**Background**

Quality and materials laboratories test film, strip, rubber and small components by pulling, pressing or peeling them at a set speed and recording force against travel. They need a single-column tensile testing machine that stands on an ordinary bench and works without a computer. About 300 machines a year are planned.

**Goals**

- Test force of 5 kN, pull and push.
- Crosshead travel of at least 550 mm.
- Test speeds from 1 to 500 mm/min, the upper one as ISO 37 asks for rubber.
- Force readings to class 1 of ISO 7500-1.
- At least 75 mm clear between the load axis and the column.
- Upper and lower grips in line within 0.3 mm over the whole travel and force range.
- Hand-closed grips supplied for strip up to 35 mm wide and 10 mm thick, holding 1 kN.
- Operation, a printed result and data export at the machine itself.

**Constraints**

- At most 650 mm wide, 550 mm deep and 1600 mm high; at most 90 kg.
- It must not tip when pushed with 150 N at its top. The bench may be drilled.
- It must also take the laboratories' existing 5 kN grips: 16 mm shank, 24 mm long, with an 8 mm cross pin 12 mm from the shoulder.
- Supply 220 V, 50 Hz, through a detachable cord with an IEC 60320 C13 connector.
- Indoor use at 10 to 35 °C. Liquid spilled on the base must not reach mains parts.
- The operator sets travel limits at both ends by hand. At the ends of travel, the limits act at least 5 mm before hard contact.
- Running into a rigid fixture at top speed must not damage the force measurement.
- An emergency stop within reach from the front removes drive power. Releasing it must not restart the machine.

## Design

**What the brief asks of the frame**

The governing case is 5 kN on an axis that stands clear of the column. I set the clear throat at 87 mm. The ball screw runs inside the column, 130 mm behind the load axis, so the frame carries 5 kN × 0.130 m = 650 N m as well as the force. The other cases are a 150 N push at the top, a collision at full speed and a spill on the base.

**Column, screw and guide**

1. **The screw goes inside an open column.** A screw in front of the column would cut the moment to about 590 N m. Its 62 mm nut flange would add as much depth, bringing the base to about 527 mm of the 550 allowed, and the screw would need its own guard. Inside, two bellows close the column's mouth.

2. **The column is a 128 × 128 mm aluminium extrusion, 1165 mm long.** It weighs about 13 kg. The same section in steel would weigh about 39 kg and take the machine past 90 kg. Four M8 screws and two dowels hold its foot. The most loaded screw sees about 3.3 kN when the machine pushes.

3. **A size 25 profile rail guides the carriage.** Its two blocks stand 160 mm apart, so each carries 650 / 0.160 = 4.1 kN against a rating of 26.5 kN. Two 30 mm round shafts held only at their ends would let the carriage tilt about 2.8 mrad at mid-height. The rail is backed by the column all along.

4. **The ball screw is 25 × 5.** When the machine pulls, the length below the nut is in compression, up to 900 mm of it. With a 21 mm core and pinned ends it buckles at about 24 kN. A 16 mm screw with a 13 mm core comes to 3.6 kN, less than the test force. Two taper roller bearings take the thrust at the bottom; the top bearing floats.

**Getting 500 mm/min from a small motor**

5. **A 200 W servo drives through a 30:1 worm box.** Full force asks 5000 N × 5 mm / (2π × 0.9) = 4.4 N m at the screw. The motor gives 0.64 N m, so direct drive fails. Through the worm it gives 19 N m before losses. At 3000 rpm the screw turns at 100 rpm, which is 500 mm/min.

6. **The motor lies across the base.** Only 152.5 mm is free between floor plate and bed, and the motor alone is 112 mm long. Standing upright, it would leave only 40 mm for its gearing.

7. **Force is limited from the load cell.** The worm's efficiency rises with speed, so the drive could push about 8.5 kN at creep and 14 kN at speed, and a motor torque limit is too coarse. A trip on the control board opens the drive's overtravel inputs at 5.5 kN. The cell's safe overload is 7.5 kN.

**The path of the test force**

8. **The bed is a 19.5 mm ground steel plate.** Between lower mount and column it bends under 5 kN × 87 mm. Counting only a strip as wide as the column, that is 54 MPa. A 10 mm plate would reach 204 MPa, close to yield. The weakest section is at the bearing bore: at most 650 N m on the 54 mm that bore and screw holes leave of that strip gives 190 MPa, against 225 MPa at yield.

9. **The arm is C45 steel, 30 mm thick and 42 mm at its root.** With the screw holes taken off, the root sees about 21 MPa. Four M10 screws and two dowels join it to an aluminium carriage; the upper screws carry about 7.6 kN each.

10. **Both adapters have the 16 mm bore and 8 mm pin.** Their weakest section is the 7.7 mm thread relief: 5000 / 46.6 = 107 MPa in C45, which yields at about 300 MPa. The lower mount has 11 mm holes for its M10 screws, so it can be shifted into line.

11. **The supplied vise grips are rated 1 kN.** Two M10 screws per grip close serrated jaws independently, so the strip can be centred. About 3 N m by hand gives 1.5 kN of squeeze. The existing 5 kN grips fit the same pins.

**Stopping in time**

12. **One rod carries both adjustable stops.** A striker on the arm pushes a collar, the rod moves 4 mm, and a cam opens one of two switches. Switches clamped to the column would need wiring that moves with every adjustment. A fixed collar below and a clip above keep the stops within safe travel.

13. **The emergency stop works through a safety relay and a contactor.** Together they cut drive power and brake release. Restart needs a separate command, accepted only when the contactor has dropped out.

**Base, covers and console**

14. **The covers carry no test force.** Bed and floor plate are joined by four steel posts. Electrical units stand between them, cooled by a rear fan.

15. **The large castings float.** Over 552 mm, 0.3% scatter is 1.7 mm, or 0.8 mm a side. The rim therefore clears the housing by 1.2 mm a side except at its screw pads. A seal fills the 2.5 mm seam to the deck, and a foam ring seals the console's foot.

16. **The console has a 7 inch touch screen, a panel printer and a USB socket.** Its shell slides off two hooks once two screws are out.

17. **Spills stay on the deck.** Column, lower mount and limit rod pass through it with 1 mm to spare, and open gaps would let liquid run onto the servo drive. Silicone fills the gaps round column and mount and the feet of the column's nut slots, and beds the stop pad. It also fills the 1.2 mm seam on each side between the rim and the back of the deck's nose, and is cut there when the housing has to come off. The mount's screws, whose holes open above the drive, go in with thread sealant. A dam closes the foot of the column's mouth and carries the lower bellows; its top stands 18 mm above the deck. A ring 20 mm high stands round the limit rod, and a rubber washer on the rod sheds what runs down it. Console, stop pad, column and mount leave about 0.14 m² of the deck free; a litre held there would stand about 7 mm deep.

**Making 300 a year**

- Fascia, rim, cap and console parts: vacuum-cast polyurethane. It allows deep curved covers without steel injection tools, but asks for even walls and room for scatter.
- Column and cell guard: extruded. The rail seat and column ends are milled in one set-up.
- Deck, housing and angle brackets: laser-cut sheet, bent where needed.
- Bed, arm, carriage, lower mount and mouth dam: milled.
- Posts, pillars, stems and rings: turned from bar.
- Bought: ball screw, rail, bearings, worm box, servo, cell, switches, screen, printer and electrical units.

**Order of assembly**

1. Fit feet, posts and electrical units to the floor plate.
2. Build bearings, screw, geared motor, limit switches and fan onto the bed; set it on the posts and add the deck and the mouth dam.
3. Lower carriage and arm over the screw, then set the column on its dowels, bolt the blocks and seal the column's foot.
4. Draw in the cell cable; fit bellows, top plate and top bearing, then the limit rod and cap.
5. Fit console, stop button and fascia, then the housing with its rim; seal the rim to the deck's nose.
6. Fit cell, lower mount and grips; align, seal the mount to the deck and calibrate.

**Check against the brief**

- 5 kN pull and push: met by calculation in frame, drive, cell and adapters. The supplied grips stop at 1 kN.
- Travel: met, 622 mm between limits.
- Speed: met at 500 mm/min by the ratio. Smoothness at 1 mm/min, with the motor at 6 rpm, is to be tested.
- Class 1 force reading: to be tested by calibration.
- Throat: met, 87 mm.
- Grip alignment: missed at full force near the top of travel. With an estimated second moment of area of 6.8 × 10⁶ mm⁴, the column moves 0.6 mm forward at the lower block. The grip hangs lower and moves about 0.4 mm; bending of the bed adds to this. A deeper column section and a stiffer bed must bring the two together under 0.3 mm; their sizes are to be worked out within the 85 mm of depth and roughly 10 kg still free, and the specimen's shield must come out of the same 10 kg. Unloaded alignment is set by the mount and is to be tested.
- Supplied grips: they open 21 mm and take 40 mm strip; holding 1 kN is to be tested.
- Operation, printing and export: touch screen, printer and USB socket are provided; the software is to be tested.
- Size: met, 552 × 465 × 1414 mm, or 571 mm wide with the plug.
- Mass: estimated at 75 to 80 kg without the shield and the stiffer column and bed, to be weighed with them.
- 150 N push: met only when bolted down. Four M8 studs enter closed nuts in the floor plate; ignoring the machine's weight, two of them see under 600 N each. Standing free, it tips at an estimated 57 N.
- Existing grips: met, bore 16 mm and 26 mm deep, pin 8 mm at 12 mm.
- Supply and cord: met; a 10 A C14 inlet takes the C13 connector, and the machine draws about 1.4 A at 220 V.
- Temperature: the cell is compensated from -10 to 40 °C; the complete machine is to be tested.
- Spill: to be tested. The gaps round column and lower mount and behind the deck's nose are filled, and the dam and the rod's ring stand at least 18 mm above the deck, against 7 mm for a litre that can't run off. Under the deck's front edge 1 mm stays open for the fascia's scatter; the test must show that nothing creeps from there to the mains parts.
- Travel limits: met; both stops are set by thumb screws, and the buffers are met about 5.2 mm after the trip even when a switch opens at the end of its tolerance, and then yield about 4 mm more.
- Collision: to be tested. I estimate a peak of 6.8 kN against the cell's 7.5 kN. That leaves only 9%, so the drive's stopping time and the stiffness of the load path must be worked out before release.
- Emergency stop: met by the circuit, and by the button's place at the deck's right front corner; its function is to be tested on each machine.

There is no shield round the specimen, so brittle specimens need eye protection. A hinged polycarbonate shield must be added round the grips, with a switch that blocks the test while it is open; loading a specimen will take a little longer. The model that follows has neither the shield nor the stiffer column and bed, and it can't be released until both are in.

design.py (build123d, millimetres) builds the pieces and their assembly, and ends with product, the parts list, where each made piece names the folder of its shop programs. Its other words: bodies: what moves as one, the first standing still; joins: how the copies of a body hold; joints: a tree, each at 0 in the pose drawn; stops: copies that meet at the end of a range; loops: pins that close a linkage; couples: gears, screws, belts and cables; followers: pushed along until they touch; springs: their two ends; order: each copy with the way it comes from, and how far; show: about six seconds of the product at work; yearly: how many are made in a year; spec: the ratings, loads, sizes and flows of such a product; drives: what moves each axis; tools: tool points with their payload; unit: two parts of one bought reducer or screw; harnesses: wires and cables with their ends, holds and runs, cut to length. Part 1 of 6:

FILE: design.py
"""Single-column tensile testing machine, 5 kN: servo, worm reducer and ball screw, two vise grips, touch console with printer."""

import functools
import math

from build123d import *


# ---------------------------------------------------------------- main sizes
CAPACITY = 5000  # newtons
GRIP_RATING = 1000  # of the vise grips; stronger ones take their place on the same pins
TOP_SPEED = 500  # mm a minute
AXIS_X, AXIS_Y = -120, -80  # the load axis
DECK_Z = 202
STROKE, OVERRUN = (-72, 550), 6
TRAVEL = (STROKE[0] - OVERRUN, STROKE[1] + OVERRUN)

# ---------------------------------------------------------------- base
FLOOR_Z, FLOOR_T, FLOOR_BACK, FLOOR_CORNER = 22, 6, 184, 5
FLOOR_TOP = FLOOR_Z + FLOOR_T
FOOT_D, FOOT_H = 27, 42
FOOT_X = 205
FEET = [(x, y) for x in (-FOOT_X, FOOT_X) for y in (-132, 132)]
# M8 studs, screwed home in four closed rivet nuts and nutted under the bench, draw the machine down on its feet, so that it can't be pushed over
BENCH_NUTS, BENCH_HOLE = [(x, y) for x in (-FOOT_X, FOOT_X) for y in (-60, 50)], 11
BENCH_HEAD, BENCH_BULGE, BENCH_THREAD = (16, 1.5), (14.5, 3), (FLOOR_T + 3, FLOOR_T + 16)  # diameter and height; where the thread begins and ends
HATCH_AT, HATCH, HATCH_COVER, HATCH_CORNER, HATCH_HOLES = (-104, 58), (116, 140), (140, 150), 6, (128, 108)  # encoder and reducer come off the ball screw through it
DECK_T, DECK_HALF, DECK_BACK, DECK_CORNER = 2, 225, 161, 18
DECK_SEAM, SEAL_W, SEAL_HEAD, SEAL_STEM, SEAL_BITE = 2.5, 7, 0.8, 5, 0.4  # the gap between deck and rim, and the T seal that fills and covers it
DECK_GAP = 1  # round the column and the lower mount, which stand on the bed; silicone, which isn't drawn, fills it
DECK_STUDS, DECK_STUD_HOLE, DECK_STUD_LONG, DECK_WASHER_T = [(x, y) for x in (-200, 200) for y in (-45, 135)], 7, 30, 1.2
BED_STOCK, BED_T, BED_HALF, BED_FRONT, BED_BACK, BED_CORNER = 20, 19.5, 224, -122, 158, 10  # ground on both faces
BED_TOP = DECK_Z - DECK_T
BED_Z = BED_TOP - BED_T
POST_D, POST_THREAD, POST_SUNK = 25, 18, 9
POSTS = [(-205, -92), (205, -92), (-150, 144), (150, 144)]
SEAM_Y, SEAM_GAP = -108, 0.4  # where the fascia meets the white covers
AIR_SLOTS, AIR_SLOT = [(x, -84) for x in range(-150, -9, 20)], (110, 6)

# A plan of the nose: half width at the seam, y of the apex, radius of the bow, radius of the corners.
FLANK_TAPER = 10
FLOOR_NOSE = (254, -231, 520, 42)
DECK_NOSE = (261, -263, 600, 28)
FLANK_X, LEDGE_X = 268, 276
SKIRT_X, SKIRT_Z, NECK_Z, BROW_Z, LEDGE_TOP = 255.5, 52, 167, 186, 195
FASCIA_ROWS = [(FLOOR_TOP, SKIRT_X, -228, 520, 42), (SKIRT_Z, FLANK_X, -240, 530, 38), (NECK_Z, FLANK_X, -264, 600, 28), (BROW_Z, LEDGE_X, -276, 600, 28)]
LEDGE_ROUND = 4
CAST_WALL, FASCIA_SILL = 4, (230, -208, 500, 30)  # the sill is the inner edge of the bottom flange
SILL_TOP = FLOOR_TOP + CAST_WALL
CAST_PLAY, RIM_PLAY = 1, 1.2  # room for the castings' scatter of 0.3% and for the coats: in height, and on each side of the rim
# Half of the sunken field, as x and z: along the bumper, round the lens, and up the brow's side.
FIELD_LOW, FIELD_BOW, FIELD_HIGH = [(0, 106), (100, 106), (116, 74), (246, 94), (226, 141)], (175, 128), [(121, 127), (143, DECK_Z), (0, DECK_Z)]
FIELD_SUNK, FIELD_CORNER, FIELD_ROUND, FIELD_BACK = 9, 3, 2, -178
BADGE_W, BADGE_TOP, BADGE_CORNER, BADGE_HIGH = 98, 186, 3, 0.8
RIBS, RIB_TOP, RIB_PITCH, RIB_R, RIB_HIGH = 7, 160, 16, 4, 2
RIB_LONG, RIB_STEP = 70, 3.5  # the top rib, and by how much each lower one is shorter
LENS_AT, LENS_TURN, LENS_LEAN, LENS_T = (171, -212.5, 105), 18.5, 12, 2
LENS, LENS_CORNER = [(-64, 12), (-48, -21), (64, -4), (46, 15)], 2
LENS_GAP, LENS_LAND = 0.5, 3  # round a lens, and the rim that its window leaves for the glue
LIGHT_SIZE, LIGHT_BEHIND, LIGHT_SLANT, LIGHT_SCREWS, LIGHT_BOSS = (134, 18), 18, 5, [(-62, 0), (62, 0)], 7  # a board of LEDs behind each lens
NOSE_SCREW, NOSE_BOSS = (0, -218), 10  # from under the floor plate into the sill
SILL_SCREWS = [(-236, -125), (236, -125)]
EAR_SCREWS, EAR_X, EAR_W, EAR_T = [(-219, -116), (219, -116)], 214, 16, 5
EAR_TOP, EAR_SLEEVE, EAR_FORK = BED_Z - CAST_PLAY, (6, EAR_T + 2 * CAST_PLAY), (20, 6.5)  # each ear's fork floats on a sleeve, and holds the fascia only fore and aft

WALL_X, WALL_BACK, WALL_TOP, SHEET_T, WALL_FLANGE = 252, 182, 196, 1.5, 14
FLANGE_SHORT, FLANGE_MITRE = 2 * SHEET_T + 2, WALL_FLANGE - 2 * SHEET_T  # each flange stops so far from the corner, and is mitred
LUG_W, LUG_H, LUG_T, LUG_Y, LUG_X, LUG_SLOT = 20, 16, 3, 94, 100, 8
LEDGE_Z, LEDGE_BACK, LEDGE_CORNER = 176, 202, 10
RIM_BACK, RIM_CORNER, RIM_ROUND = 189, 6, 2
CHEEK_EDGE = [(-65, FLOOR_TOP), (-58, SKIRT_Z), (-12, LEDGE_Z)]
RIM_SIDE_SCREWS = [(-85, 72), (-60, 152), (20, 185)]  # far from the housing's corners, where its sides spring to the casting's width
RIM_BACK_SCREWS = [(-150, 185), (150, 185)]
RIM_PAD = 22  # the rim touches the walls only by a pad at each screw
RIM_WEB, SIDE_WEBS, BACK_WEBS = 8, (RIM_SIDE_SCREWS[-1][0], 110), (-220, -50, 50, 220, *[x for x, _ in RIM_BACK_SCREWS])  # across the hollow of the ledge
INLET_Y, INLET_Z, INLET_CUT, INLET_PINS, INLET_ROCKER = 86, 76, (27.5, 47.5), -13.5, 14  # IEC 60320 C14
PLUG_LONG = 43
STOP_X, STOP_Y, STOP_HOLE = 207, -176, 22.3  # 22 mm control device
STOP_BLOCKS, STOP_ENTRY = (-10, 0), (19, -39)  # the contact blocks leave the holder's right place free for the fascia's ear to pass; their wire entries
PAD_W, PAD_H, PAD_T, PAD_ROOM, PAD_CORNER, PAD_ROUND = 64, 10, 3, 48, 10, 6
PAD_SCREWS, PAD_PILOT = [(-22, -22), (12, 25)], 8.2

# ---------------------------------------------------------------- column
COLUMN_HALF, COLUMN_FRONT, COLUMN_BACK, COLUMN_TOP = 64, 7, 135, 1365
COLUMN_WALL, COLUMN_SPINE, COLUMN_BLEND = 8, 16, 8  # side walls, back wall and the radius between them
BEAD_X, BEAD_Y, BEAD_ROUND = 43, (28, 54), 3  # a bead behind each lip stiffens the open side
ROOM_HALF, ROOM_BACK = COLUMN_HALF - COLUMN_WALL, COLUMN_BACK - COLUMN_SPINE
COLUMN_Y, COLUMN_H = (COLUMN_FRONT + COLUMN_BACK) / 2, COLUMN_TOP - BED_TOP
MOUTH_HALF, LIP_HALF, LIP_T, SHOULDER_Y, CHANNEL_HALF, CHANNEL_Y = 48.5, 59, 3, 26, 60, 24.5
COLUMN_CORNER, LIP_ROUND = 2, 1
SLOT_OFF, SLOT_W, FLUTE_OFF, FLUTE_R, FLUTE_DEEP = 34, 5, 11.5, 15, 1.5
SLOT_LIP, SLOT_ROOM = 2, (3.5, 9)  # for a slot nut 5
PORTS, PORT_THREAD = [(side * x, y) for side in (-1, 1) for x, y in ((51, 38), (55, 125))], 24  # screw ports M8
FOOT_DOWELS, FOOT_DOWEL, FOOT_DOWEL_SEAT, FOOT_DOWEL_HOLE = [(-40, 127), (40, 127)], (6, 16), 5.98, 9  # they place the column, and with it the rail, by the ball screw
GREASE_PORT, GREASE_PORT_D = (73, 1000), 25  # in the left wall; the crosshead is jogged until a nipple stands behind it
CAP_HALF, CAP_H, CAP_WALL, CAP_BEVEL = 66, 49, 3, (34, 20)
CAP_SCREW_X = 30
TOP_T, EYE_THREAD, EYE_Y = 20, 12, 86  # under the cap a thread takes an eye bolt DIN 580, to lift the machine by
BUFFER_D, BUFFER_T, BUFFER_STUD, STOP_POST_D = 20, 8, 10, 20
LOWER_BUFFERS, UPPER_BUFFERS = [(-30, 81), (30, 81)], [(-29, 68), (29, 68)]  # on posts, and under the top plate
FOLDS, FOLD_FRONT, FOLD_BACK, FOLD_T = 42, 10.5, 24, 1.2
STRIP_T, STRIP_W, STRIP_Y, STRIP_SCREW_X = 3, 13, 17, 13  # the bellows' end plates
STRIP_SINK = 6.72  # ISO 10642 M3
DAM_H, DAM_LIP, DAM_BACK, DAM_PLAY = 20, 6, 27.5, 0.5  # keeps spills out of the column's mouth; silicone fills the play
DAM_TOP = BED_TOP + DAM_H

# ---------------------------------------------------------------- guide: profile rail 25 with two flanged blocks, ISO 12090
# The full test force puts 4.1 kN on each block, which is rated 26.5 kN running and 36.5 kN at rest.
TRACK_W, TRACK_H, TRACK_WAIST, TRACK_PITCH, TRACK_HOLES, TRACK_HOLE, TRACK_SINK = 23, 22, 16.6, 60, 15, 7, (11, 9)
TRACK_LONG, TRACK_Y, TRACK_TOP, TRACK_TAPPED = TRACK_HOLES * TRACK_PITCH, 115, COLUMN_TOP - 2, 13.5
TRACK_PAD, TRACK_SHOULDER, TRACK_BLEND = 33, 3, 6  # the milled seat on the back wall; its shoulder also keeps the cell's cable off the rail
BLOCK_H, BLOCK_GAP, BLOCK_W, BLOCK_BODY, BLOCK_FLANGE, BLOCK_LONG, BLOCK_STEEL, BLOCK_HOLES, BLOCK_PLAY = 36, 5.5, 70, 47, 14, 84, 58, (45, 57), 0.15
BLOCK_Z, BLOCK_PORT = (599, 759), 35.5  # their middles, and from there to the grease port in the top of an end cap

# ---------------------------------------------------------------- the cell's cable, which hangs in a loop beside the carriage
CELL_CABLE_D, CLIP_D, CLIP_W, CLIP_T, CLIP_REACH = 3.2, 3, 10, 1.4, 9.5
CLIP_RISE = CLIP_D / 2 + CLIP_T
LOOP_Z, WALL_SPAN = 812, 312  # past the carriage it is drawn taut along the wall
WALL_CLIPS = [(60.5, LOOP_Z), (104.5, LOOP_Z), (104.5, LOOP_Z - WALL_SPAN), (75.5, 320)]  # clear of carriage and stop post, where a key reaches their screws through the column's mouth
TAIL_T, TAIL_W, TAIL_Y, TAIL_Z, TAIL_SCREWS = 3, 14, (58, 114.5), 557, (63, 73)  # the angle that holds its moving end
TAIL_FLANGE, TAIL_DROP, TAIL_CLIP = 21, 37, 6.5  # the clip hangs under the carriage, so far from the angle's corner, with its screw toward the mouth
COLUMN_WAY, COLUMN_WAY_D = (AXIS_X - 46, 101), 20

# ---------------------------------------------------------------- drive
SCREW_Y, SCREW_D, SCREW_LEAD, JOURNAL_D, DRIVE_END_D, STUB_D = 50, 25, 5, 20, 14, 8
SHOULDER_Z, THREAD_TOP, JOURNAL_END, STUB_END = 196, 1368, 148, 35
SHOULDER_RING = (30, 10)  # shrunk on and ground with the journal; the cone asks for a shoulder of 26
TAPER_OD, TAPER_T, TAPER_CUP, TAPER_CONE, TAPER_LAND = 47, 15.25, 12, 14, 5  # ISO 355, 30204
SHIELD_T, SHIELD_D, SHIELD_FLAT = 0.3, 44.5, 34  # a sheet steel ring on each cone keeps the grease in
UPPER_CUP_Z = SHOULDER_Z - SHIELD_T - TAPER_T
LOCK_NUT_Z = UPPER_CUP_Z - TAPER_LAND - TAPER_T - SHIELD_T
TOP_BEARING_OD, TOP_BEARING_W = 42, 12  # 6004
HOUSING_D, HOUSING_BELOW, HOUSING_FLANGE, HOUSING_SQUARE, HOUSING_BOLTS = 58, 20, 12, 70, 76
HOUSING_FIT, HOUSING_ABOVE, HOUSING_BORE, HOUSING_LAND = HOUSING_D - 0.03, BED_T - 0.5, 40, UPPER_CUP_Z - BED_Z
PILLAR_D, PILLAR_H, SEAT_T, SEAT_MARGIN, SEAT_CORNER = 16, 36, 8, 11, 10
PILLARS = [(x, y) for x in (-29, 29) for y in (-49, 66)]
SEAT_Z = BED_Z - PILLAR_H - SEAT_T
RATIO, WORM_OFF, BOX_SIDE, BOX_HUB, BOX_SPIGOT, BOX_BOLTS, BOX_FLANGE = 30, 30, 29, 63, 55, 65, 72  # worm box 030
WORM_Z = SEAT_Z - BOX_SIDE
MOTOR_SQUARE, MOTOR_LONG, MOTOR_SPIGOT, MOTOR_BOLTS, MOTOR_SHAFT = 60, 112, 50, 70, 14  # servo 60
MOTOR_PLUGS, MOTOR_SOCKET, BRAKE_PLUG = (-60, -95), 9, (-37, 0, -88)
KEY_W, KEY_LONG = 5, 40  # DIN 6885 A
ENCODER_D, ENCODER_LONG, ENCODER_EARS, ENCODER_PLATE = 38, 28, 46, 10
ENCODER_OUTLET = (27, 0, -18)
ENCODER_BRACKET = (80, 24, 3)  # outside, bore, depth of the register
NUT_D, NUT_LONG, NUT_FLANGE, NUT_FLAT, NUT_BOLTS, NUT_FLANGE_T = 40, 51, 62, 48, 51, 10  # ball nut 25
NUT_SCREW_ANGLES = (0, 45, 135, 180, 225, 315)
NUT_PORT_ANGLE, NIPPLE_Y, NIPPLE_SUNK, NIPPLE_POCKET, NIPPLE_TAPPED, GREASE_WAY = 157.5, 71, 4, 13, 8, 4

# ---------------------------------------------------------------- crosshead
CARRIAGE_Z, CARRIAGE_H, CARRIAGE_HALF, CARRIAGE_FRONT, CARRIAGE_BACK = 545, 256, 40, 26, TRACK_Y - BLOCK_H
HEEL_Y, HEEL_H, RECESS_W, RECESS_Y = 91, 10, 50, 68  # the heel lands on the lower buffers; the recess takes the heads of the arm's screws
SCREW_WAY, NUT_SEAT, BLOCK_SCREW_SUNK, DOWEL_SEAT = SCREW_D + 3, NUT_LONG - NUT_FLANGE_T + 2, 15, (7.98, 13)
STOP_POST_H = CARRIAGE_Z + TRAVEL[0] - BUFFER_T - BED_TOP
ARM_TOP, ARM_T, ARM_ROOT_T, ARM_HALF, ARM_CHAMFER = 698, 30, 42, 47.5, 1
ARM_NOSE, ARM_NOSE_HALF, ARM_SHOULDER, ARM_ROUND, ARM_RAMP = -127, 27, -105, 12, (-32, -11)
ARM_Z, ARM_ROOT_Z = ARM_TOP - ARM_T, ARM_TOP - ARM_ROOT_T
COLUMN_PLAY = 3  # all that moves clears the extrusion by so much
TONGUE_HALF, ARM_EAR_HALF, ARM_EAR_Y, ARM_EAR_T, ARM_FLARE = MOUTH_HALF - COLUMN_PLAY, 56, COLUMN_FRONT - COLUMN_PLAY, 4, 10.5
ARM_BOLTS = [(x, z) for x in (-30, 30) for z in (667, 687)]
ARM_DOWELS, DOWEL_HOLE = [(-18, 677), (18, 677)], (8, 14)
LEAD_HOLE, LEAD_HOLE_D = (-20, 661), 7  # the cell's cable passes arm and carriage here
CELL_W, CELL_T, CELL_H, CELL_THREAD, SPACER_T = 51, 20, 70, 10, 8
SPACER_W, SPACER_CORNER, SPACER_LAND, SPACER_RELIEF = 46, 3, CELL_T, 1  # only its land bears on the cell, whose arm stays free to bend
CELL_Z = ARM_Z - SPACER_T - CELL_H
CELL_SLOT, CELL_LINK, CELL_ARM, CELL_CORNER, CELL_SEAL, CELL_OHMS = 7, 12, 15, 2, 22, 350
CELL_LEAD_Z, CELL_GLAND = 627, 11.5
GUARD_W, GUARD_D, GUARD_CORNER, GUARD_WALL, GUARD_SLOT = 73, 40, (11, 8), 1.5, (9, 61)
GUARD_SCREW_X = 15
SOCKET_X, SOCKET_Y, SOCKET_Z, SOCKET_HOLE, SOCKET_PANEL = -7, -44, 654, 12.2, 2.5  # GX12
SOCKET_BRACKET = (24, 10, 11.5)  # leg under the arm, length below the socket, half width
SOCKET_SCREWS = [(-14, -7), (-14, 7)]

# ---------------------------------------------------------------- travel limits
LIMIT_X, LIMIT_Y, LIMIT_D, LIMIT_LOW, LIMIT_HIGH, ROD_CHAMFER = -200, 58, 8, 78, 1300, 0.5
LIMIT_TRIP, BUFFER_SQUEEZE = 4, BUFFER_T / 2
LIMIT_PLAY = LIMIT_TRIP + OVERRUN + BUFFER_SQUEEZE  # the rod gives way until the buffers have stalled the drive
SPOUT_D, SPOUT_H, DRIP_D, DRIP_T = 18, 20, 22, 3  # a ring on the deck keeps spills out of the rod's hole, and a washer on the rod sheds what runs down it
DRIP_Z = DECK_Z + SPOUT_H + LIMIT_PLAY + 2
STRIKER_Z, STRIKER_T, STRIKER_FOOT, STRIKER_SCREWS = 673, 10, 29, (-31, -17)
STRIKER_ROOT, STRIKER_LIP, STRIKER_FRONT = AXIS_X - ARM_HALF - LIMIT_X, STRIKER_SCREWS[1] + 6 - LIMIT_Y, STRIKER_SCREWS[0] - 6 - LIMIT_Y
STRIKER_EYE, STRIKER_SIDE, STRIKER_KNEE, STRIKER_ROUND = 10, 12, -25, 6.5
COLLAR_D, COLLAR_H, COLLAR_BORE, COLLAR_TURN = 20, 16, 8.1, 135
CLIP_GROOVE, ROD_CLIP_T = (6, 0.8), 0.7  # DIN 6799
GUIDE_Z, GUIDE_H, GUIDE_FOOT, GUIDE_LONG, GUIDE_EYE, GUIDE_ROUND = 1260, 14, 5, 82, 18, 8.5
GUIDE_REACH = AXIS_X - COLUMN_HALF - LIMIT_X
CAM_Z, CAM_D, CAM_LAND, CAM_H = 138, 20, 12, 20
LOWER_SPRING, SPRING_FREE, SPRING_OD, SPRING_WIRE, SPRING_COILS = 27, 47, 11.5, 1, 8  # the lower one is fitted shorter by what the rod weighs
UPPER_SPRING = BED_Z - CAM_Z - CAM_H / 2
FRAME_SILL = CAM_Z - CAM_H / 2 - LOWER_SPRING
SWITCH_OFF, SWITCH_RISE, SWITCH_T, SWITCH_HOLES = 23.3, 4.5, 6.4, 9.5  # the cam takes each roller to 13.3 from the line of holes; the switch opens between 15.3 and 13.7
SWITCH_HINGE, SWITCH_LIFT = (-8.6, 7.6, 3.2), 12.5
SWITCH_TAGS, SWITCH_TAG_END = (-8, 0.8, 8), -9.2  # common, open, closed
FRAME_SCREWS, FRAME_SUNK, FRAME_TAPPED = [(8, -25), (8, 25)], 6, 13
FRAME_BLOCK, FRAME_SLOT = (-9, 13, 31, 8), (CAM_D + 4, 6.5)  # its two x, half width and sill; the slot's width and radius
LIMIT_HOLE, GUIDE_HOLE, STRIKER_HOLE = LIMIT_D + 0.2, LIMIT_D + 1, LIMIT_D + 3  # the rod can tilt in its guide, so that a knock doesn't bend it at the groove

# ---------------------------------------------------------------- load string
MOUNT_LONG, MOUNT_W, MOUNT_H, MOUNT_BOSS, MOUNT_BOLT_X = 128, 32, 26, 58, 46
MOUNT_CORNER, MOUNT_BLEND, MOUNT_CHAMFER, MOUNT_SUNK = 8, 8.5, 0.8, 10
ADAPTER_D, ADAPTER_H, ADAPTER_NECK = 37, 48.5, (30, 3.5)
SHIM_D, SHIM_T = 16, 0.5  # DIN 988, picked so that the adapter's pin looks to the front
STEM_D, STEM_IN, PIN_D, PIN_IN, PIN_PLAY = 16, 24, 8, 12, 0.5
RING_D, RING_H, RING_THREAD, RING_PITCH, RING_NOTCH = 38, 9, 18, 1.5, (6, 2)
STEM_OUT, STEM_SHOULDER, STEM_THREAD, STEM_FIT, SOCKET_DEEP = 28, 18, 12, STEM_D - 0.05, STEM_IN + 2
STUD_LONG, RELIEF_W, RELIEF_D = 16, 3, {10: 7.7, 12: 9.4}  # DIN 76
GRIP_W, GRIP_T, GRIP_H, GRIP_BEVEL, WINDOW_W, WINDOW_H = 80, 28, 53, (15, 16), 45, 35
TICKS, TICK_PITCH, TICK_Z, TICK_DEEP = 5, 10, 39, 0.3
JAW_T, JAW_W, JAW_OPEN, TOOTH_PITCH = 12, 40, 10, 2
VISE_Z, VISE_D, VISE_PITCH, VISE_TIP, VISE_TIP_IN = 15, 10, 1.5, 8, 8
TEETH, TOOTH_DEEP, JAW_HOLE, JAW_PIN_D = range(TOOTH_PITCH - VISE_Z, WINDOW_H - VISE_Z - 1, TOOTH_PITCH), 0.9, VISE_TIP + 0.1, 2
JAW_ROOT = 0.5  # radius at the floor of the hole
HUB_D, HUB_FROM, HUB_TO, BAR_AT = 17, 50, 68, 61
GRIP_NUT_D, GRIP_FLANGE, GRIP_FLANGE_T, GRIP_FLANGE_BOLTS = 15, 27, 4, 21
GRIP_NUT_FIT, GRIP_NUT_LONG, VISE_NECK = GRIP_NUT_D - 0.03, 17, (6.5, 2.4)
DRAG_D, DRAG_LONG, DRAG_SQUEEZE = 4, 2.5, 0.3  # a soft plug in each nut rubs on the thread, so that a jaw stays where it is set
BAR_D, BAR_HOLE, BAR_FREE, BAR_THREAD = 6, 6.2, 43, 6
PLUNGER_D, PLUNGER_SEAT = 3, 3.1  # a sprung ball in the hub keeps the bar where it is pushed
BAR_ANGLES = (157, 188, 212, 295)  # from +y toward +z: lower left, lower right, upper left, upper right
SPECIMEN_T, SPECIMEN_W = 1, 40
LOWER_FACE, UPPER_FACE = BED_TOP + MOUNT_H + SHIM_T + ADAPTER_H, CELL_Z - SHIM_T - ADAPTER_H
LOWER_MOUTH, UPPER_MOUTH = LOWER_FACE + STEM_OUT + GRIP_H, UPPER_FACE - STEM_OUT - GRIP_H

# ---------------------------------------------------------------- console (z from the deck; u across, v up the slope)
CONSOLE_X, CONSOLE_HALF, CONSOLE_WALL, CONSOLE_APEX, CONSOLE_BOW, CONSOLE_BLEND = 85, 103, 3, -48, 165, 3
FACE = Pos(0, -10, 61) * Rot(30, 0, 0)
PARTING = Pos(0, -12, 27.5) * Rot(29, 0, 0)
BOW_PARTING = PARTING * Rot(-9, 0, 0)  # flatter round the bowed front
FACE_START, FACE_END, FACE_DEEP, END_BEVEL, PARTING_END = -68, 206, 45, (9, 14), 224
BEVEL_ROWS = [(-70, 99, 6), (-5, 97, 12), (80, 94, 22), (215, 91, 19)]  # v, half width of the face, depth of the side bevel
SHELL_ROOM, ROOM_BEVEL = [(86, -CONSOLE_WALL), (92, -11), (CONSOLE_HALF - CONSOLE_WALL, -25)], (13, 20)  # behind the side and end bevels
NOTCHES, NOTCH_FROM, NOTCH_STEP, NOTCH_SIZE, NOTCH_TILT = 18, (-96, 22), (0.25, 8.5), (24, 4, 4.5), -25  # along the left edge
SCREEN_V, SCREEN_VIEW, SCREEN_BEVEL, SCREEN_LIP = 130, (156, 88), 2, 1.6
SCREEN_GAP, SCREEN_GLASS, SCREEN_BOARD, SCREEN_ROOM, SCREEN_BOSS, SCREEN_PILOT = 0.5, 5.5, (181, 108), 3.5, 6.5, 7
SCREEN_SCREWS = [(u, v) for u in (-87, 87) for v in (-50, 50)]
PRINTER_V, PRINTER_BEZEL, PRINTER_CUT, PRINTER_DEEP = 23.5, (107, 63), (103, 57), 46
PRINTER_EDGE, PRINTER_CROWN = 2, 4
LID_U, LID_W, LID_HINGE, LID_END, ROLL_D, PAPER_W = -7, 66, (-29, 1.3), 19, 38, 57
USB_AT, USB_CUT = (80, 24), (9, 26)
LAMPS, LAMP_D, LAMP_LEGS = [(-66, 187), (-57, 187)], 3, 9
SCREEN_PLUG, PRINTER_PLUG, USB_DEEP = (31, 0, -SCREEN_GLASS - 6), (40, PRINTER_CUT[1] / 2 - 0.2, -34), 22
STAND_HALF, STAND_FLARE, STAND_HIGH = 87, 3.5, 160
TRAY_EDGE, TRAY_DEEP, TRAY_RUN = 5, 14, 18  # the stand's lip under the shell
STAND_BACK = [(131, 0), (140, 45), (151, 75), (169, 94), (196, 111), (180, 143)]
STAND_FRONT = [(0, -35, 141), (9, -45, 150), (15, -47, 164), (STAND_HIGH, -47, 164)]  # height, apex, radius
SHELL_SCREWS = [(-80, 210), (80, 210)]  # with these out, the shell slides up off its two hooks while the stand stays on the deck
SHELL_BOSS, SHELL_PILOT, SHELL_PAD = 8, 11, (7, 40)  # the pads round these screws in the stand: margin and depth
HOOKS, HOOK_T, HOOK_V, HOOK_GRIP, HOOK_TOE, HOOK_LEAD, HOOK_PLAY = (-66, 66), 5, (10, 18, 24), 4, 4, 1, 0.3  # v of tip, throat and back
HOOK_BLOCK, HOOK_POCKET, HOOK_Y = 15, (7, 6), 3  # in the stand: the block's width, the pocket under its ledge, and where both end
SHELL_HOLES = [(8, 38), (4, 42)]  # diameter and depth from under the stand
STAND_SCREWS, STAND_BOSS = [(-45, -14), (45, -14), (-70, 118), (70, 118)], (15, 12)
INSERT_FLATS, INSERT_LONG, INSERT_WAIST = 8, 8, (6.5, 2)  # cast in: the hexagon takes the torque, the waist the pull
BOARD_SIZE, BOARD_T, BOARD_CORNER, BOARD_HOLE, BOARD_Y, BOARD_Z = (160, 64), 1.6, 2, 3.2, 56, 10
BOARD_SCREWS, BOARD_BOSS = [(x, y) for x in (-75, 0, 75) for y in (-27, 27)], 7
UNDER_ROW, UNDER_SOCKETS = -21, {"cell": -58, "limits": -38, "encoder": -17, "drive": 15, "fan": 32.3, "machine": 49, "power": 63}  # on the board's underside
TOP_ROW, TOP_SOCKETS = 26, {"lamps": -45, "USB": 14, "screen": 31, "printer": 49}
PINS = {  # the board's sockets J1 to J11, from pin 1 on
    "power": ["+24V_IN", "GND"],
    "machine": ["+24V", "+24V", "+24V_S", "GND", "COIL", "BRAKE", "SAFE", "START"],
    "fan": ["+24V", "GND", "+24V", "GND"],  # and the fascia's lights
    "drive": ["STEP+", "DIR+", "SAFE", "UPPER_OT", "GND", "STEP-", "DIR-", "ALARM", "LOWER_OT", "ENABLE"],
    "encoder": ["+24V_S", "GND", "GND", None, "ENC_A", "ENC_B", "ENC_Z", None],
    "limits": ["UPPER_COM", "LOWER_COM", "UPPER", "LOWER"],
    "cell": ["EXC", "GND", "SHIELD", "SIG+", "SIG-", None],
    "screen": ["+5V", "SCREEN_TX", "SCREEN_RX", "GND"],
    "printer": ["GND", "PRINTER_BUSY", "PRINTER_RX", "PRINTER_TX", "+5V"],
    "USB": ["+5V_USB", "D-", "D+", "GND", "GND"],
    "lamps": ["READY", "GND", "RUN", "GND"],
}
STAND_FLOOR, GASKET_T, GASKET_SEAT, GASKET_INSET, GASKET_W, GASKET_PLAY, GASKET_CORNER = 5, 3, 2, 2.5, 4, 0.5, 9  # a foam ring in a groove keeps spills from the cable way
STAND_WINDOW, STAND_WINDOW_X = (66, 32, 4), 37
CABLE_WAY, CABLE_WAY_SIZE, CABLE_WAY_CORNER = (CONSOLE_X, BOARD_Y + UNDER_ROW), (146, 40), 10  # through deck and bed

# ---------------------------------------------------------------- electrics in the base
AMP_AT, AMP_SIZE, AMP_HOLES, BRACKET_T, BRACKET_FOOT = (-165, -84, 52), (40, 168, 170), 156, 2, 21  # too tall to stand in the base, the drive lies over the air slots, at half its rating
AMP_SOCKETS = {"mains": ((-8, 56), (15, 16)), "feedback": ((8, 33), (8.5, 12)), "signals": ((8, -2), (9, 26)), "motor": ((-8, -44), (15, 21))}  # place and size
BRACKET_SCREWS = [(AMP_AT[0] - 13, AMP_AT[1] + y) for y in (-60, 60)]
SUPPLY_AT, SUPPLY_HOLES, SUPPLY_STRIP, SUPPLY_PITCH = (145, -115), (74, 62), (40, 17), 9.5
RAIL_AT, RAIL_LONG, RAIL_HOLES = (138.5, 10), 150, 136  # EN 60715, 35 x 7.5
CONTACTOR_W, TERMINAL_W, TERMINALS, END_STOP_W, POLE_PITCH = 45, 5.2, 7, 8, 8.5
RELAY_W, RELAY_PITCH, RELAY_TIERS, RELAY_DROP = 22.5, 5, [(50, 100.5), (40, 120.5)], 8.5  # each tier of terminals: from the rail's middle, and its top; the wires' mouths lie so far under that
CONTACTOR_ENTRY, TERMINAL_ENTRY, TERMINAL_TOP = (29, 36), (24, 25), 49.5  # the wires' mouths: from the rail's middle and over the plate
FILTER_AT, FILTER_HOLES, FILTER_TABS, FILTER_TAB_Z = (112, 108), 60, (52, 24), 18
BED_STUD, BED_STUD_OUT = (-100, 144), 13
EARTH_STUDS = [(185, 156), (190, 76), (222, 156), BED_STUD]  # for the inlet, the earth terminals, the housing and the bed
EARTH_WASHER_T, M5_NUT_H, EARTH_RING_T = 0.6, 4.7, 0.8
HOUSING_STUD, MAINS_CLIP_AT = (-75, 110), (42, 128)  # on its right wall: the earth stud, and the clip for the inlet's leads
MAINS_CLIP_D, MAINS_CLIP_REACH = 6, 11
FAN_X, FAN_Y, FAN_Z, FAN_SIZE, FAN_T, FAN_BORE, FAN_HOLES = 90, 154.5, 135, 60, 25, 57, 50
FAN_FLANGE, FAN_HOLE, FAN_PLATE, FAN_BRACKET_SCREWS = 4, 4.3, FAN_SIZE / 2 + 2, [(-20, -13), (20, -13)]
GRILLE_SLOT, FAN_GUARD_SLOT = 4.5, 6  # in the housing, and in the bracket on the fan's inner side
ANCHOR_H, ANCHOR_TAB, ANCHOR_SCREW = 5, 2, -9.5
# Tie anchors: x, y and the way that the cable runs, in degrees from +x
FLOOR_TIES = {"filter": (92, 60, 0), "drive feed": (68, -30, 180), "encoder": (20, 37, 0), "housing earth": (226, 90, 270)}
BED_TIES = {"column": (-82, 102, 0), "cell": (-40, 102, 0), "limits left": (-175, -2, 270), "limits middle": (-120, -25, 0), "limits right": (0, -25, 0), "signals": (101, -65, 90),
            "fan": (120, 100, 270), "stop": (175, -108, 270), "power": (150, -25, 90), "lights middle": (116, -20, 270), "lights front": (116, -108, 270)}
STAKE_W, STAKE_H, STAKE_TIE, STAKE_NOTCH, STAKE_SCREW = 12, 70, 62, (2, 5), -13
# Cable posts on the floor plate: x, y of the face that the cable is tied to, and the way that it looks, in degrees from +x
STAKE_TIES = {"encoder post": (70.5, 46, 180), "signal post": (90, -102, 90), "motor post": (54, -64, 215)}

LOW, HIGH = (Align.CENTER, Align.CENTER, Align.MIN), (Align.CENTER, Align.CENTER, Align.MAX)
UP, DOWN, LEFT, RIGHT, FRONT, BACK = (0, 0, 1), (0, 0, -1), (-1, 0, 0), (1, 0, 0), (0, -1, 0), (0, 1, 0)
PITCH = {2: 0.4, 3: 0.5, 4: 0.7, 5: 0.8, 6: 1, 8: 1.25, 10: 1.5, 12: 1.75}  # ISO 261
TAPPED = {3: 8, 4: 11, 5: 9, 6: 13, 8: 18, 10: 23}  # usual depth of a blind thread
PILOT, PILOT_DEEP = {2.9: 2.3, 3.5: 2.8}, 9.5  # holes for tapping screws in resin
CLEAR = {3: 3.4, 3.5: 3.9, 4: 4.5, 5: 5.5, 6: 6.6, 8: 9, 10: 11, 12: 13}  # ISO 273
CAP_HEAD = {2: 3.8, 3: 5.5, 4: 7, 5: 8.5, 6: 10, 8: 13, 10: 16, 12: 18}  # ISO 4762
CAP_KEY = {2: 1.5, 3: 2.5, 4: 3, 5: 4, 6: 5, 8: 6, 10: 8, 12: 10}
SMALL_KEY = {3: 2, 4: 2.5, 5: 3, 6: 4, 8: 5}  # ISO 7380, ISO 10642
M4_WASHER_T = 0.8  # ISO 7089
LARGE_WASHER = {3.5: (3.7, 11, 0.8), 4: (4.3, 12, 1)}  # ISO 7093
WIDE_HOLE = 6.5  # under these washers; it gives a casting 1.2 or more each way
STUD_FLANGE = 1  # ISO 13918 PT


# ================================================================ features
def facing(way, points, across=None):
    """Places at the points whose z looks the given way, out of the face that is drilled or screwed."""
    return [Plane(origin=p, x_dir=across, z_dir=way).location for p in points]


def level(points, z, way=UP):
    return facing(way, [(x, y, z) for x, y in points], RIGHT)


def circle_of(diameter, angles):
    return [(diameter / 2 * math.cos(math.radians(a)), diameter / 2 * math.sin(math.radians(a))) for a in angles]


def corners(x, y):
    return [(i * x / 2, j * y / 2) for i in (-1, 1) for j in (-1, 1)]


def shifted(points, x, y=0):
    return [(px + x, py + y) for px, py in points]


def block(x0, x1, y0, y1, z0, z1, mode=Mode.ADD):
    with Locations(((x0 + x1) / 2, (y0 + y1) / 2, (z0 + z1) / 2)):
        Box(abs(x1 - x0), abs(y1 - y0), abs(z1 - z0), mode=mode)


def disc(diameter, z0, z1, mode=Mode.ADD):
    with Locations((0, 0, (z0 + z1) / 2)):
        Cylinder(diameter / 2, abs(z1 - z0), mode=mode)


def drill(places, diameter, depth):
    with Locations(*places):
        Cylinder(diameter / 2, depth, align=HIGH, mode=Mode.SUBTRACT)


def tap(places, thread, depth=None):
    """Blind threads, with the core hole three pitches deeper."""
    depth = depth or TAPPED[thread]
    drill(places, thread - PITCH[thread], depth + 3 * PITCH[thread])
    drill(places, thread, depth)


def counterbore(places, thread, sunk, depth):
    drill(places, CLEAR[thread], depth)
    drill(places, CAP_HEAD[thread] + 2, sunk)


def outline(points, plane=Plane.XY):
    with BuildSketch(plane) as sketch:
        Polygon(*points, align=None)
    return sketch.sketch


def hexagon(flats, z):
    with BuildSketch(Plane.XY.offset(z)) as sketch:
        RegularPolygon(flats / 2, 6, major_radius=False)
    return sketch.sketch


def end_rims(part):
    """The largest circle at each end of a round piece."""
    rims = part.edges().filter_by(GeomType.CIRCLE).group_by(Axis.Z)
    return [rims[0].sort_by(SortBy.RADIUS)[-1], rims[-1].sort_by(SortBy.RADIUS)[-1]]


def angle_section(plane, leg, other, thickness):
    """Sheet bent square, inside radius one thickness; the outer corner lies at the origin and the legs along +x and +y."""
    with BuildSketch(plane) as sketch:
        Polygon((0, 0), (leg, 0), (leg, thickness), (thickness, thickness), (thickness, other), (0, other), align=None)
        fillet(sketch.vertices().sort_by_distance((thickness, thickness))[0], thickness)
        fillet(sketch.vertices().sort_by_distance((0, 0))[0], 2 * thickness)
    return sketch.sketch


# ================================================================ base
def nose(z, half, apex, bow, corner, inset=0):
    """The plan of the base in front of the seam: tapered flanks, round corners and a bowed front. When it is set in, it runs on past the seam."""
    half, apex, bow, corner = half - inset, apex + inset, bow - inset, corner - inset
    taper = math.radians(FLANK_TAPER)
    along, out, hub = Vector(-math.sin(taper), -math.cos(taper)), Vector(math.cos(taper), -math.sin(taper)), Vector(0, apex + bow)
    start = Vector(half, SEAM_Y) - out * corner - hub
    radial = start + along * (math.sqrt(start.dot(along) ** 2 - start.length**2 + (bow - corner) ** 2) - start.dot(along))
    centre, radial = hub + radial, radial.normalized()
    right = [Vector(half, SEAM_Y) - along * inset, centre + out * corner, centre + (out + radial).normalized() * corner, centre + radial * corner]
    left = [Vector(-p.X, p.Y) for p in right]
    with BuildSketch(Plane.XY.offset(z)) as plan:
        with BuildLine():
            Polyline(left[1], left[0], right[0], right[1])
            ThreePointArc(*right[1:])
            ThreePointArc(right[3], (0, apex), left[3])
            ThreePointArc(*left[:0:-1])
        make_face()
    return plan.sketch.face()


def lug_places(z, out=0):
    """Where the housing's four lugs bear on the floor plate, looking outward."""
    side, back = WALL_X - WALL_FLANGE + out, WALL_BACK - WALL_FLANGE + out
    return facing(LEFT, [(-side, LUG_Y, z)], UP) + facing(RIGHT, [(side, LUG_Y, z)], UP) + facing(BACK, [(-LUG_X, back, z), (LUG_X, back, z)], UP)


def rim_screw_places(inset):
    """The screws that hold the rim, looking inward."""
    return [*facing(RIGHT, [(inset - WALL_X, y, z) for y, z in RIM_SIDE_SCREWS]), *facing(LEFT, [(WALL_X - inset, y, z) for y, z in RIM_SIDE_SCREWS]),
            *facing(FRONT, [(x, WALL_BACK - inset, z) for x, z in RIM_BACK_SCREWS])]


LUG_GRIP = FLOOR_NOSE[0] - WALL_X + WALL_FLANGE
SUPPLY_SCREWS = shifted(corners(*SUPPLY_HOLES[::-1]), *SUPPLY_AT)
RAIL_SCREWS = shifted(circle_of(RAIL_HOLES, (0, 180)), *RAIL_AT)
FILTER_SCREWS = shifted(circle_of(FILTER_HOLES, (90, 270)), *FILTER_AT)
MOUNT_BOLTS = [(AXIS_X - MOUNT_BOLT_X, AXIS_Y), (AXIS_X + MOUNT_BOLT_X, AXIS_Y)]
STRIP_SCREWS = [(-STRIP_SCREW_X, STRIP_Y), (STRIP_SCREW_X, STRIP_Y)]
ANCHORS = {name: Location((x, y, z), (0, 0, turn)) * Rot(flip, 0, 0) for ties, z, flip in ((FLOOR_TIES, FLOOR_TOP, 0), (BED_TIES, BED_Z, 180)) for name, (x, y, turn) in ties.items()}
FLOOR_ANCHOR_SCREWS, BED_ANCHOR_SCREWS = [[tuple((ANCHORS[name] * Pos(ANCHOR_SCREW, 0)).position)[:2] for name in ties] for ties in (FLOOR_TIES, BED_TIES)]
STAKES = {name: Location((x, y, FLOOR_TOP), (0, 0, turn)) for name, (x, y, turn) in STAKE_TIES.items()}
STAKE_SCREWS = [tuple((stake * Pos(STAKE_SCREW, 0)).position)[:2] for stake in STAKES.values()]
HATCH_SCREWS = shifted(corners(*HATCH_HOLES), *HATCH_AT)
FLOOR_THREADS = [(FEET, 8), (HATCH_SCREWS + SILL_SCREWS + BRACKET_SCREWS + RAIL_SCREWS + FILTER_SCREWS + FLOOR_ANCHOR_SCREWS + STAKE_SCREWS, 4), (EARTH_STUDS, 5)]
UNDER_BED_SCREWS = EAR_SCREWS + BED_ANCHOR_SCREWS + shifted(FAN_BRACKET_SCREWS, FAN_X, FAN_Y)
CROSS, DIAGONAL = (0, 90, 180, 270), (45, 135, 225, 315)


def make_floor_plate():
    with BuildPart() as plate:
        extrude(nose(0, *FLOOR_NOSE), FLOOR_T, UP)
        block(-FLOOR_NOSE[0], FLOOR_NOSE[0], SEAM_Y, FLOOR_BACK, 0, FLOOR_T)
        fillet(plate.edges().filter_by(Axis.Z).group_by(Axis.Y)[-1], FLOOR_CORNER)
        with Locations(*lug_places(FLOOR_T / 2)):
            Box(FLOOR_T, LUG_W + 1, LUG_SLOT, align=HIGH, mode=Mode.SUBTRACT)
        with BuildSketch():
            with Locations(*AIR_SLOTS):
                SlotOverall(*AIR_SLOT, rotation=90)
            with Locations(HATCH_AT):
                RectangleRounded(*HATCH, HATCH_CORNER)
        extrude(amount=FLOOR_T, mode=Mode.SUBTRACT)
        drill(lug_places(FLOOR_T / 2, LUG_GRIP), CLEAR[3], LUG_GRIP)
        for points, diameter in ((POSTS, CLEAR[8]), (SUPPLY_SCREWS, CLEAR[3]), ([NOSE_SCREW], WIDE_HOLE), (BENCH_NUTS, BENCH_HOLE), *FLOOR_THREADS):
            drill(level(points, FLOOR_T), diameter, FLOOR_T)
    return plate.part


def make_hatch_cover():
    with BuildPart() as cover:
        with BuildSketch():
            RectangleRounded(*HATCH_COVER, HATCH_CORNER)
            with GridLocations(*HATCH_HOLES, 2, 2):
                Circle(CLEAR[4] / 2, mode=Mode.SUBTRACT)
        extrude(amount=SHEET_T)
    return cover.part


def make_post():
    high = BED_Z - FLOOR_TOP
    with BuildPart() as post:
        disc(POST_D, 0, high)
        chamfer(end_rims(post), 0.5)
        tap(level([(0, 0)], high) + level([(0, 0)], 0, DOWN), 8, POST_THREAD)
    return post.part


def cable_way():
    with BuildSketch() as way:
        with Locations(CABLE_WAY):
            RectangleRounded(*CABLE_WAY_SIZE, CABLE_WAY_CORNER)
    return way.sketch


def make_bed():
    with BuildPart() as bed:
        block(-BED_HALF, BED_HALF, BED_FRONT, BED_BACK, 0, BED_T)
        chamfer(bed.edges().filter_by(Axis.Z).group_by(Axis.Y)[-1], BED_CORNER)
        drill(level([(AXIS_X, SCREW_Y)], BED_T), HOUSING_D, BED_T)
        drill(level(shifted(FOOT_DOWELS, AXIS_X), BED_T), FOOT_DOWEL_SEAT, FOOT_DOWEL_HOLE)
        for points, diameter in ((shifted(PORTS + LOWER_BUFFERS, AXIS_X), CLEAR[8]), (shifted(STAND_SCREWS, CONSOLE_X), CLEAR[5]), ([COLUMN_WAY], COLUMN_WAY_D),
                                 (DECK_STUDS, DECK_STUD_HOLE), ([(LIMIT_X, LIMIT_Y)], LIMIT_HOLE), (MOUNT_BOLTS, 10), (shifted(PILLARS + circle_of(HOUSING_BOLTS, CROSS), AXIS_X, SCREW_Y), 8)):
            drill(level(points, BED_T), diameter, BED_T)
        counterbore(level(POSTS, BED_T), 8, POST_SUNK, BED_T)
        counterbore(level(shifted(FRAME_SCREWS, LIMIT_X, LIMIT_Y), BED_T), 4, FRAME_SUNK, BED_T)
        tap(level(UNDER_BED_SCREWS, 0, DOWN), 4)
        tap(level([BED_STUD], 0, DOWN), 5)
        extrude(cable_way(), BED_T, mode=Mode.SUBTRACT)
    return bed.part


def make_deck():
    """A cover on studs of its own: column and lower mount pass through it, so it carries none of the test force."""
    side = [(LIP_HALF + DECK_GAP, COLUMN_FRONT - DECK_GAP), (COLUMN_HALF + DECK_GAP, SHOULDER_Y), (COLUMN_HALF + DECK_GAP, COLUMN_BACK + DECK_GAP)]
    with BuildPart() as deck:
        extrude(nose(0, *DECK_NOSE), DECK_T, UP)
        block(-DECK_HALF, DECK_HALF, SEAM_Y, DECK_BACK, 0, DECK_T)
        fillet(deck.edges().filter_by(Axis.Z).group_by(Axis.Y)[-1], DECK_CORNER)
        for points, diameter in ((shifted(STAND_SCREWS, CONSOLE_X), CLEAR[5]), ([(LIMIT_X, LIMIT_Y)], LIMIT_D + 2), ([(STOP_X, STOP_Y)], PAD_ROOM), (shifted(PAD_SCREWS, STOP_X, STOP_Y), CLEAR[3])):
            drill(level(points, DECK_T), diameter, DECK_T)
        for window in (cable_way(), outline(shifted(side + [(-x, y) for x, y in side[::-1]], AXIS_X)), Pos(AXIS_X, AXIS_Y) * mount_plan(DECK_GAP)):
            extrude(window, DECK_T, UP, mode=Mode.SUBTRACT)
    return deck.part


def make_deck_seal():
    """Its head laps the deck and is bonded to the rim, with which it comes off. The ribs of its stem are drawn as wide as they are unbent"""
    x, y, stem = DECK_HALF + DECK_SEAM / 2, DECK_BACK + DECK_SEAM / 2, DECK_SEAM / 2 + SEAL_BITE
    side = [(stem / 2, -SEAL_STEM), (stem, 1 - SEAL_STEM), (stem, 0), (SEAL_W / 2, 0), (SEAL_W / 2, SEAL_HEAD / 2), (stem, SEAL_HEAD)]
    with BuildPart() as seal:
        with BuildLine() as seam:
            FilletPolyline((x, SEAM_Y), (x, y), (-x, y), (-x, SEAM_Y), radius=DECK_CORNER + DECK_SEAM / 2)
        sweep(outline(side + [(-u, w) for u, w in side[::-1]], Plane((x, SEAM_Y, 0), RIGHT, FRONT)), seam.wire())
    return seal.part


LENS_PLANE = Plane(Pos(*LENS_AT) * Rot(0, 0, LENS_TURN) * Rot(90 + LENS_LEAN, 0, 0))
LIGHTS = [Pos(side * LENS_AT[0], *LENS_AT[1:]) * Rot(0, 0, side * LENS_TURN) * Rot(90 + LENS_LEAN, 0, 0) * Location((0, 0, -LIGHT_BEHIND), (0, 0, turn))
          for side, turn in ((-1, 180 - LIGHT_SLANT), (1, LIGHT_SLANT))]


def fascia_slope(inset):
    """The leaning face of the fascia, carried on up to the deck and set in by so much."""
    low, high = FASCIA_ROWS[1:3]
    top = [a + (b - a) * (DECK_Z - SKIRT_Z) / (NECK_Z - SKIRT_Z) for a, b in zip(low, high)]
    with BuildPart() as slope:
        loft([nose(*low, inset), nose(*top, inset)], ruled=True)
    return slope.part

def sunken_field(wall=0):
    """The recess between bumper and brows, with a wing for each lens; or that and the wall behind it."""
    with BuildPart() as field:
        with BuildSketch(Plane.XZ.offset(-FIELD_BACK - wall)) as front:
            with BuildLine():
                Polyline(*FIELD_LOW)
                ThreePointArc(FIELD_LOW[-1], FIELD_BOW, FIELD_HIGH[0])
                Polyline(*FIELD_HIGH, FIELD_LOW[0])
            make_face()
            mirror(about=Plane.YZ)
            fillet(front.vertices().filter_by(lambda v: v.Y < BED_TOP), FIELD_CORNER)
            if wall:
                offset(amount=wall)
        extrude(amount=-DECK_NOSE[1], dir=FRONT)
        add(fascia_slope(FIELD_SUNK + wall), mode=Mode.SUBTRACT)
    return field.part


def lens_outline(grown=0):
    with BuildSketch() as sketch:
        Polygon(*LENS, align=None)
        offset(amount=grown, kind=Kind.INTERSECTION)
        fillet(sketch.vertices(), LENS_CORNER)
    return sketch.sketch


def lens_seats():
    seat = LENS_PLANE.offset(-LENS_T)
    with BuildPart() as seats:
        extrude(seat * lens_outline(LENS_GAP), FIELD_SUNK, FRONT)
        extrude(seat * lens_outline(-LENS_LAND), 2 * CAST_WALL, BACK)
        mirror(about=Plane.YZ)
    return seats.part


def light_bosses():
    with BuildPart() as bosses:
        with BuildSketch(Plane(LIGHTS[1]).offset(BOARD_T)):
            with Locations(*LIGHT_SCREWS):
                Circle(LIGHT_BOSS / 2)
        extrude(amount=LIGHT_BEHIND - BOARD_T - LENS_T - 1)
        drill([LIGHTS[1] * p for p in level(LIGHT_SCREWS, BOARD_T, DOWN)], PILOT[2.9], PILOT_DEEP)
        mirror(about=Plane.YZ)
    return bosses.part


def fascia_room():
    """Leaves an even wall, a pad behind each lens, and a rib that runs from each ear round the inside of its brow."""
    ceiling = LEDGE_TOP - CAST_WALL
    with BuildPart() as pads:
        extrude(LENS_PLANE.offset(-LENS_T - LENS_LAND) * lens_outline(CAST_WALL), FIELD_SUNK, FRONT)
        mirror(about=Plane.YZ)
    with BuildPart() as room:
        loft([nose(*row, CAST_WALL) for row in FASCIA_ROWS], ruled=True)
        extrude(nose(*FASCIA_ROWS[-1], CAST_WALL), ceiling - BROW_Z, UP)
        split(bisect_by=Plane.XY.offset(SILL_TOP))
        block(-LEDGE_X, LEDGE_X, -LEDGE_X, 0, EAR_TOP - EAR_T, EAR_TOP, Mode.SUBTRACT)
        extrude(nose(NECK_Z, *DECK_NOSE, CAST_WALL), DECK_Z - NECK_Z, UP)
        extrude(nose(FLOOR_Z, *FASCIA_SILL), SILL_TOP - FLOOR_Z, UP)
        add([sunken_field(CAST_WALL), pads.part], mode=Mode.SUBTRACT)
        block(-NOSE_BOSS / 2, NOSE_BOSS / 2, DECK_NOSE[1], NOSE_SCREW[1] + NOSE_BOSS / 2, FLOOR_TOP, SILL_TOP + NOSE_BOSS, Mode.SUBTRACT)
        for side in (-1, 1):
            block(side * EAR_X, side * LEDGE_X, SEAM_Y - EAR_W, 0, EAR_TOP - EAR_T, EAR_TOP, Mode.SUBTRACT)
    return room.part


def flank_ribs():
    with BuildPart() as ribs:
        for k in range(RIBS):
            long = RIB_LONG - k * RIB_STEP
            plane = Plane(Pos(FLANK_X + RIB_HIGH - RIB_R, SEAM_Y, RIB_TOP - k * RIB_PITCH) * Rot(0, 0, 180 - FLANK_TAPER))
            with BuildSketch(plane):
                with BuildLine():
                    Polyline((0, long + RIB_R), (0, -RIB_R), (RIB_R, -RIB_R), (RIB_R, long))
                    RadiusArc((RIB_R, long), (0, long + RIB_R), -RIB_R)
                make_face()
            revolve(axis=Axis(plane.origin, plane.y_dir))
        split(bisect_by=Plane.XZ.offset(-SEAM_Y))
        mirror(about=Plane.YZ)
    return ribs.part


def make_fascia():
    with BuildPart() as badge:
        with BuildSketch(Plane.XZ.offset(-SEAM_Y)):
            with Locations((0, BADGE_TOP)):
                RectangleRounded(BADGE_W, BADGE_TOP - FIELD_LOW[0][1] + CAST_WALL, BADGE_CORNER, align=(Align.CENTER, Align.MAX))
        extrude(amount=-DECK_NOSE[1], dir=FRONT)
        add(fascia_slope(FIELD_SUNK - BADGE_HIGH), mode=Mode.INTERSECT)
    with BuildPart() as fascia:
        loft([nose(*row) for row in FASCIA_ROWS], ruled=True)
        extrude(nose(*FASCIA_ROWS[-1]), LEDGE_TOP - BROW_Z, UP)
        fillet(fascia.edges().group_by(Axis.Z)[-1].sort_by(Axis.Y)[:-1], LEDGE_ROUND)
        extrude(nose(LEDGE_TOP, *DECK_NOSE), BED_TOP - CAST_PLAY - LEDGE_TOP, UP)  # the step, onto which the deck's nose springs under a hand
        add(sunken_field(), mode=Mode.SUBTRACT)
        fillet(fascia.edges(Select.NEW).filter_by(lambda edge: edge.center().Z < LEDGE_TOP - 0.5), FIELD_ROUND)
        add([badge.part, flank_ribs()])
        add(fascia_room(), mode=Mode.SUBTRACT)
        add(lens_seats(), mode=Mode.SUBTRACT)
        add(light_bosses())
        drill(level([NOSE_SCREW], FLOOR_TOP, DOWN), PILOT[3.5], NOSE_BOSS + 1)
        drill(level(SILL_SCREWS, SILL_TOP), WIDE_HOLE, CAST_WALL)
        with BuildSketch(Plane.XY.offset(EAR_TOP)):
            with Locations(*[(math.copysign(EAR_X, x), y) for x, y in EAR_SCREWS]):
                SlotOverall(*EAR_FORK)
        extrude(amount=-EAR_T, mode=Mode.SUBTRACT)
    return fascia.part
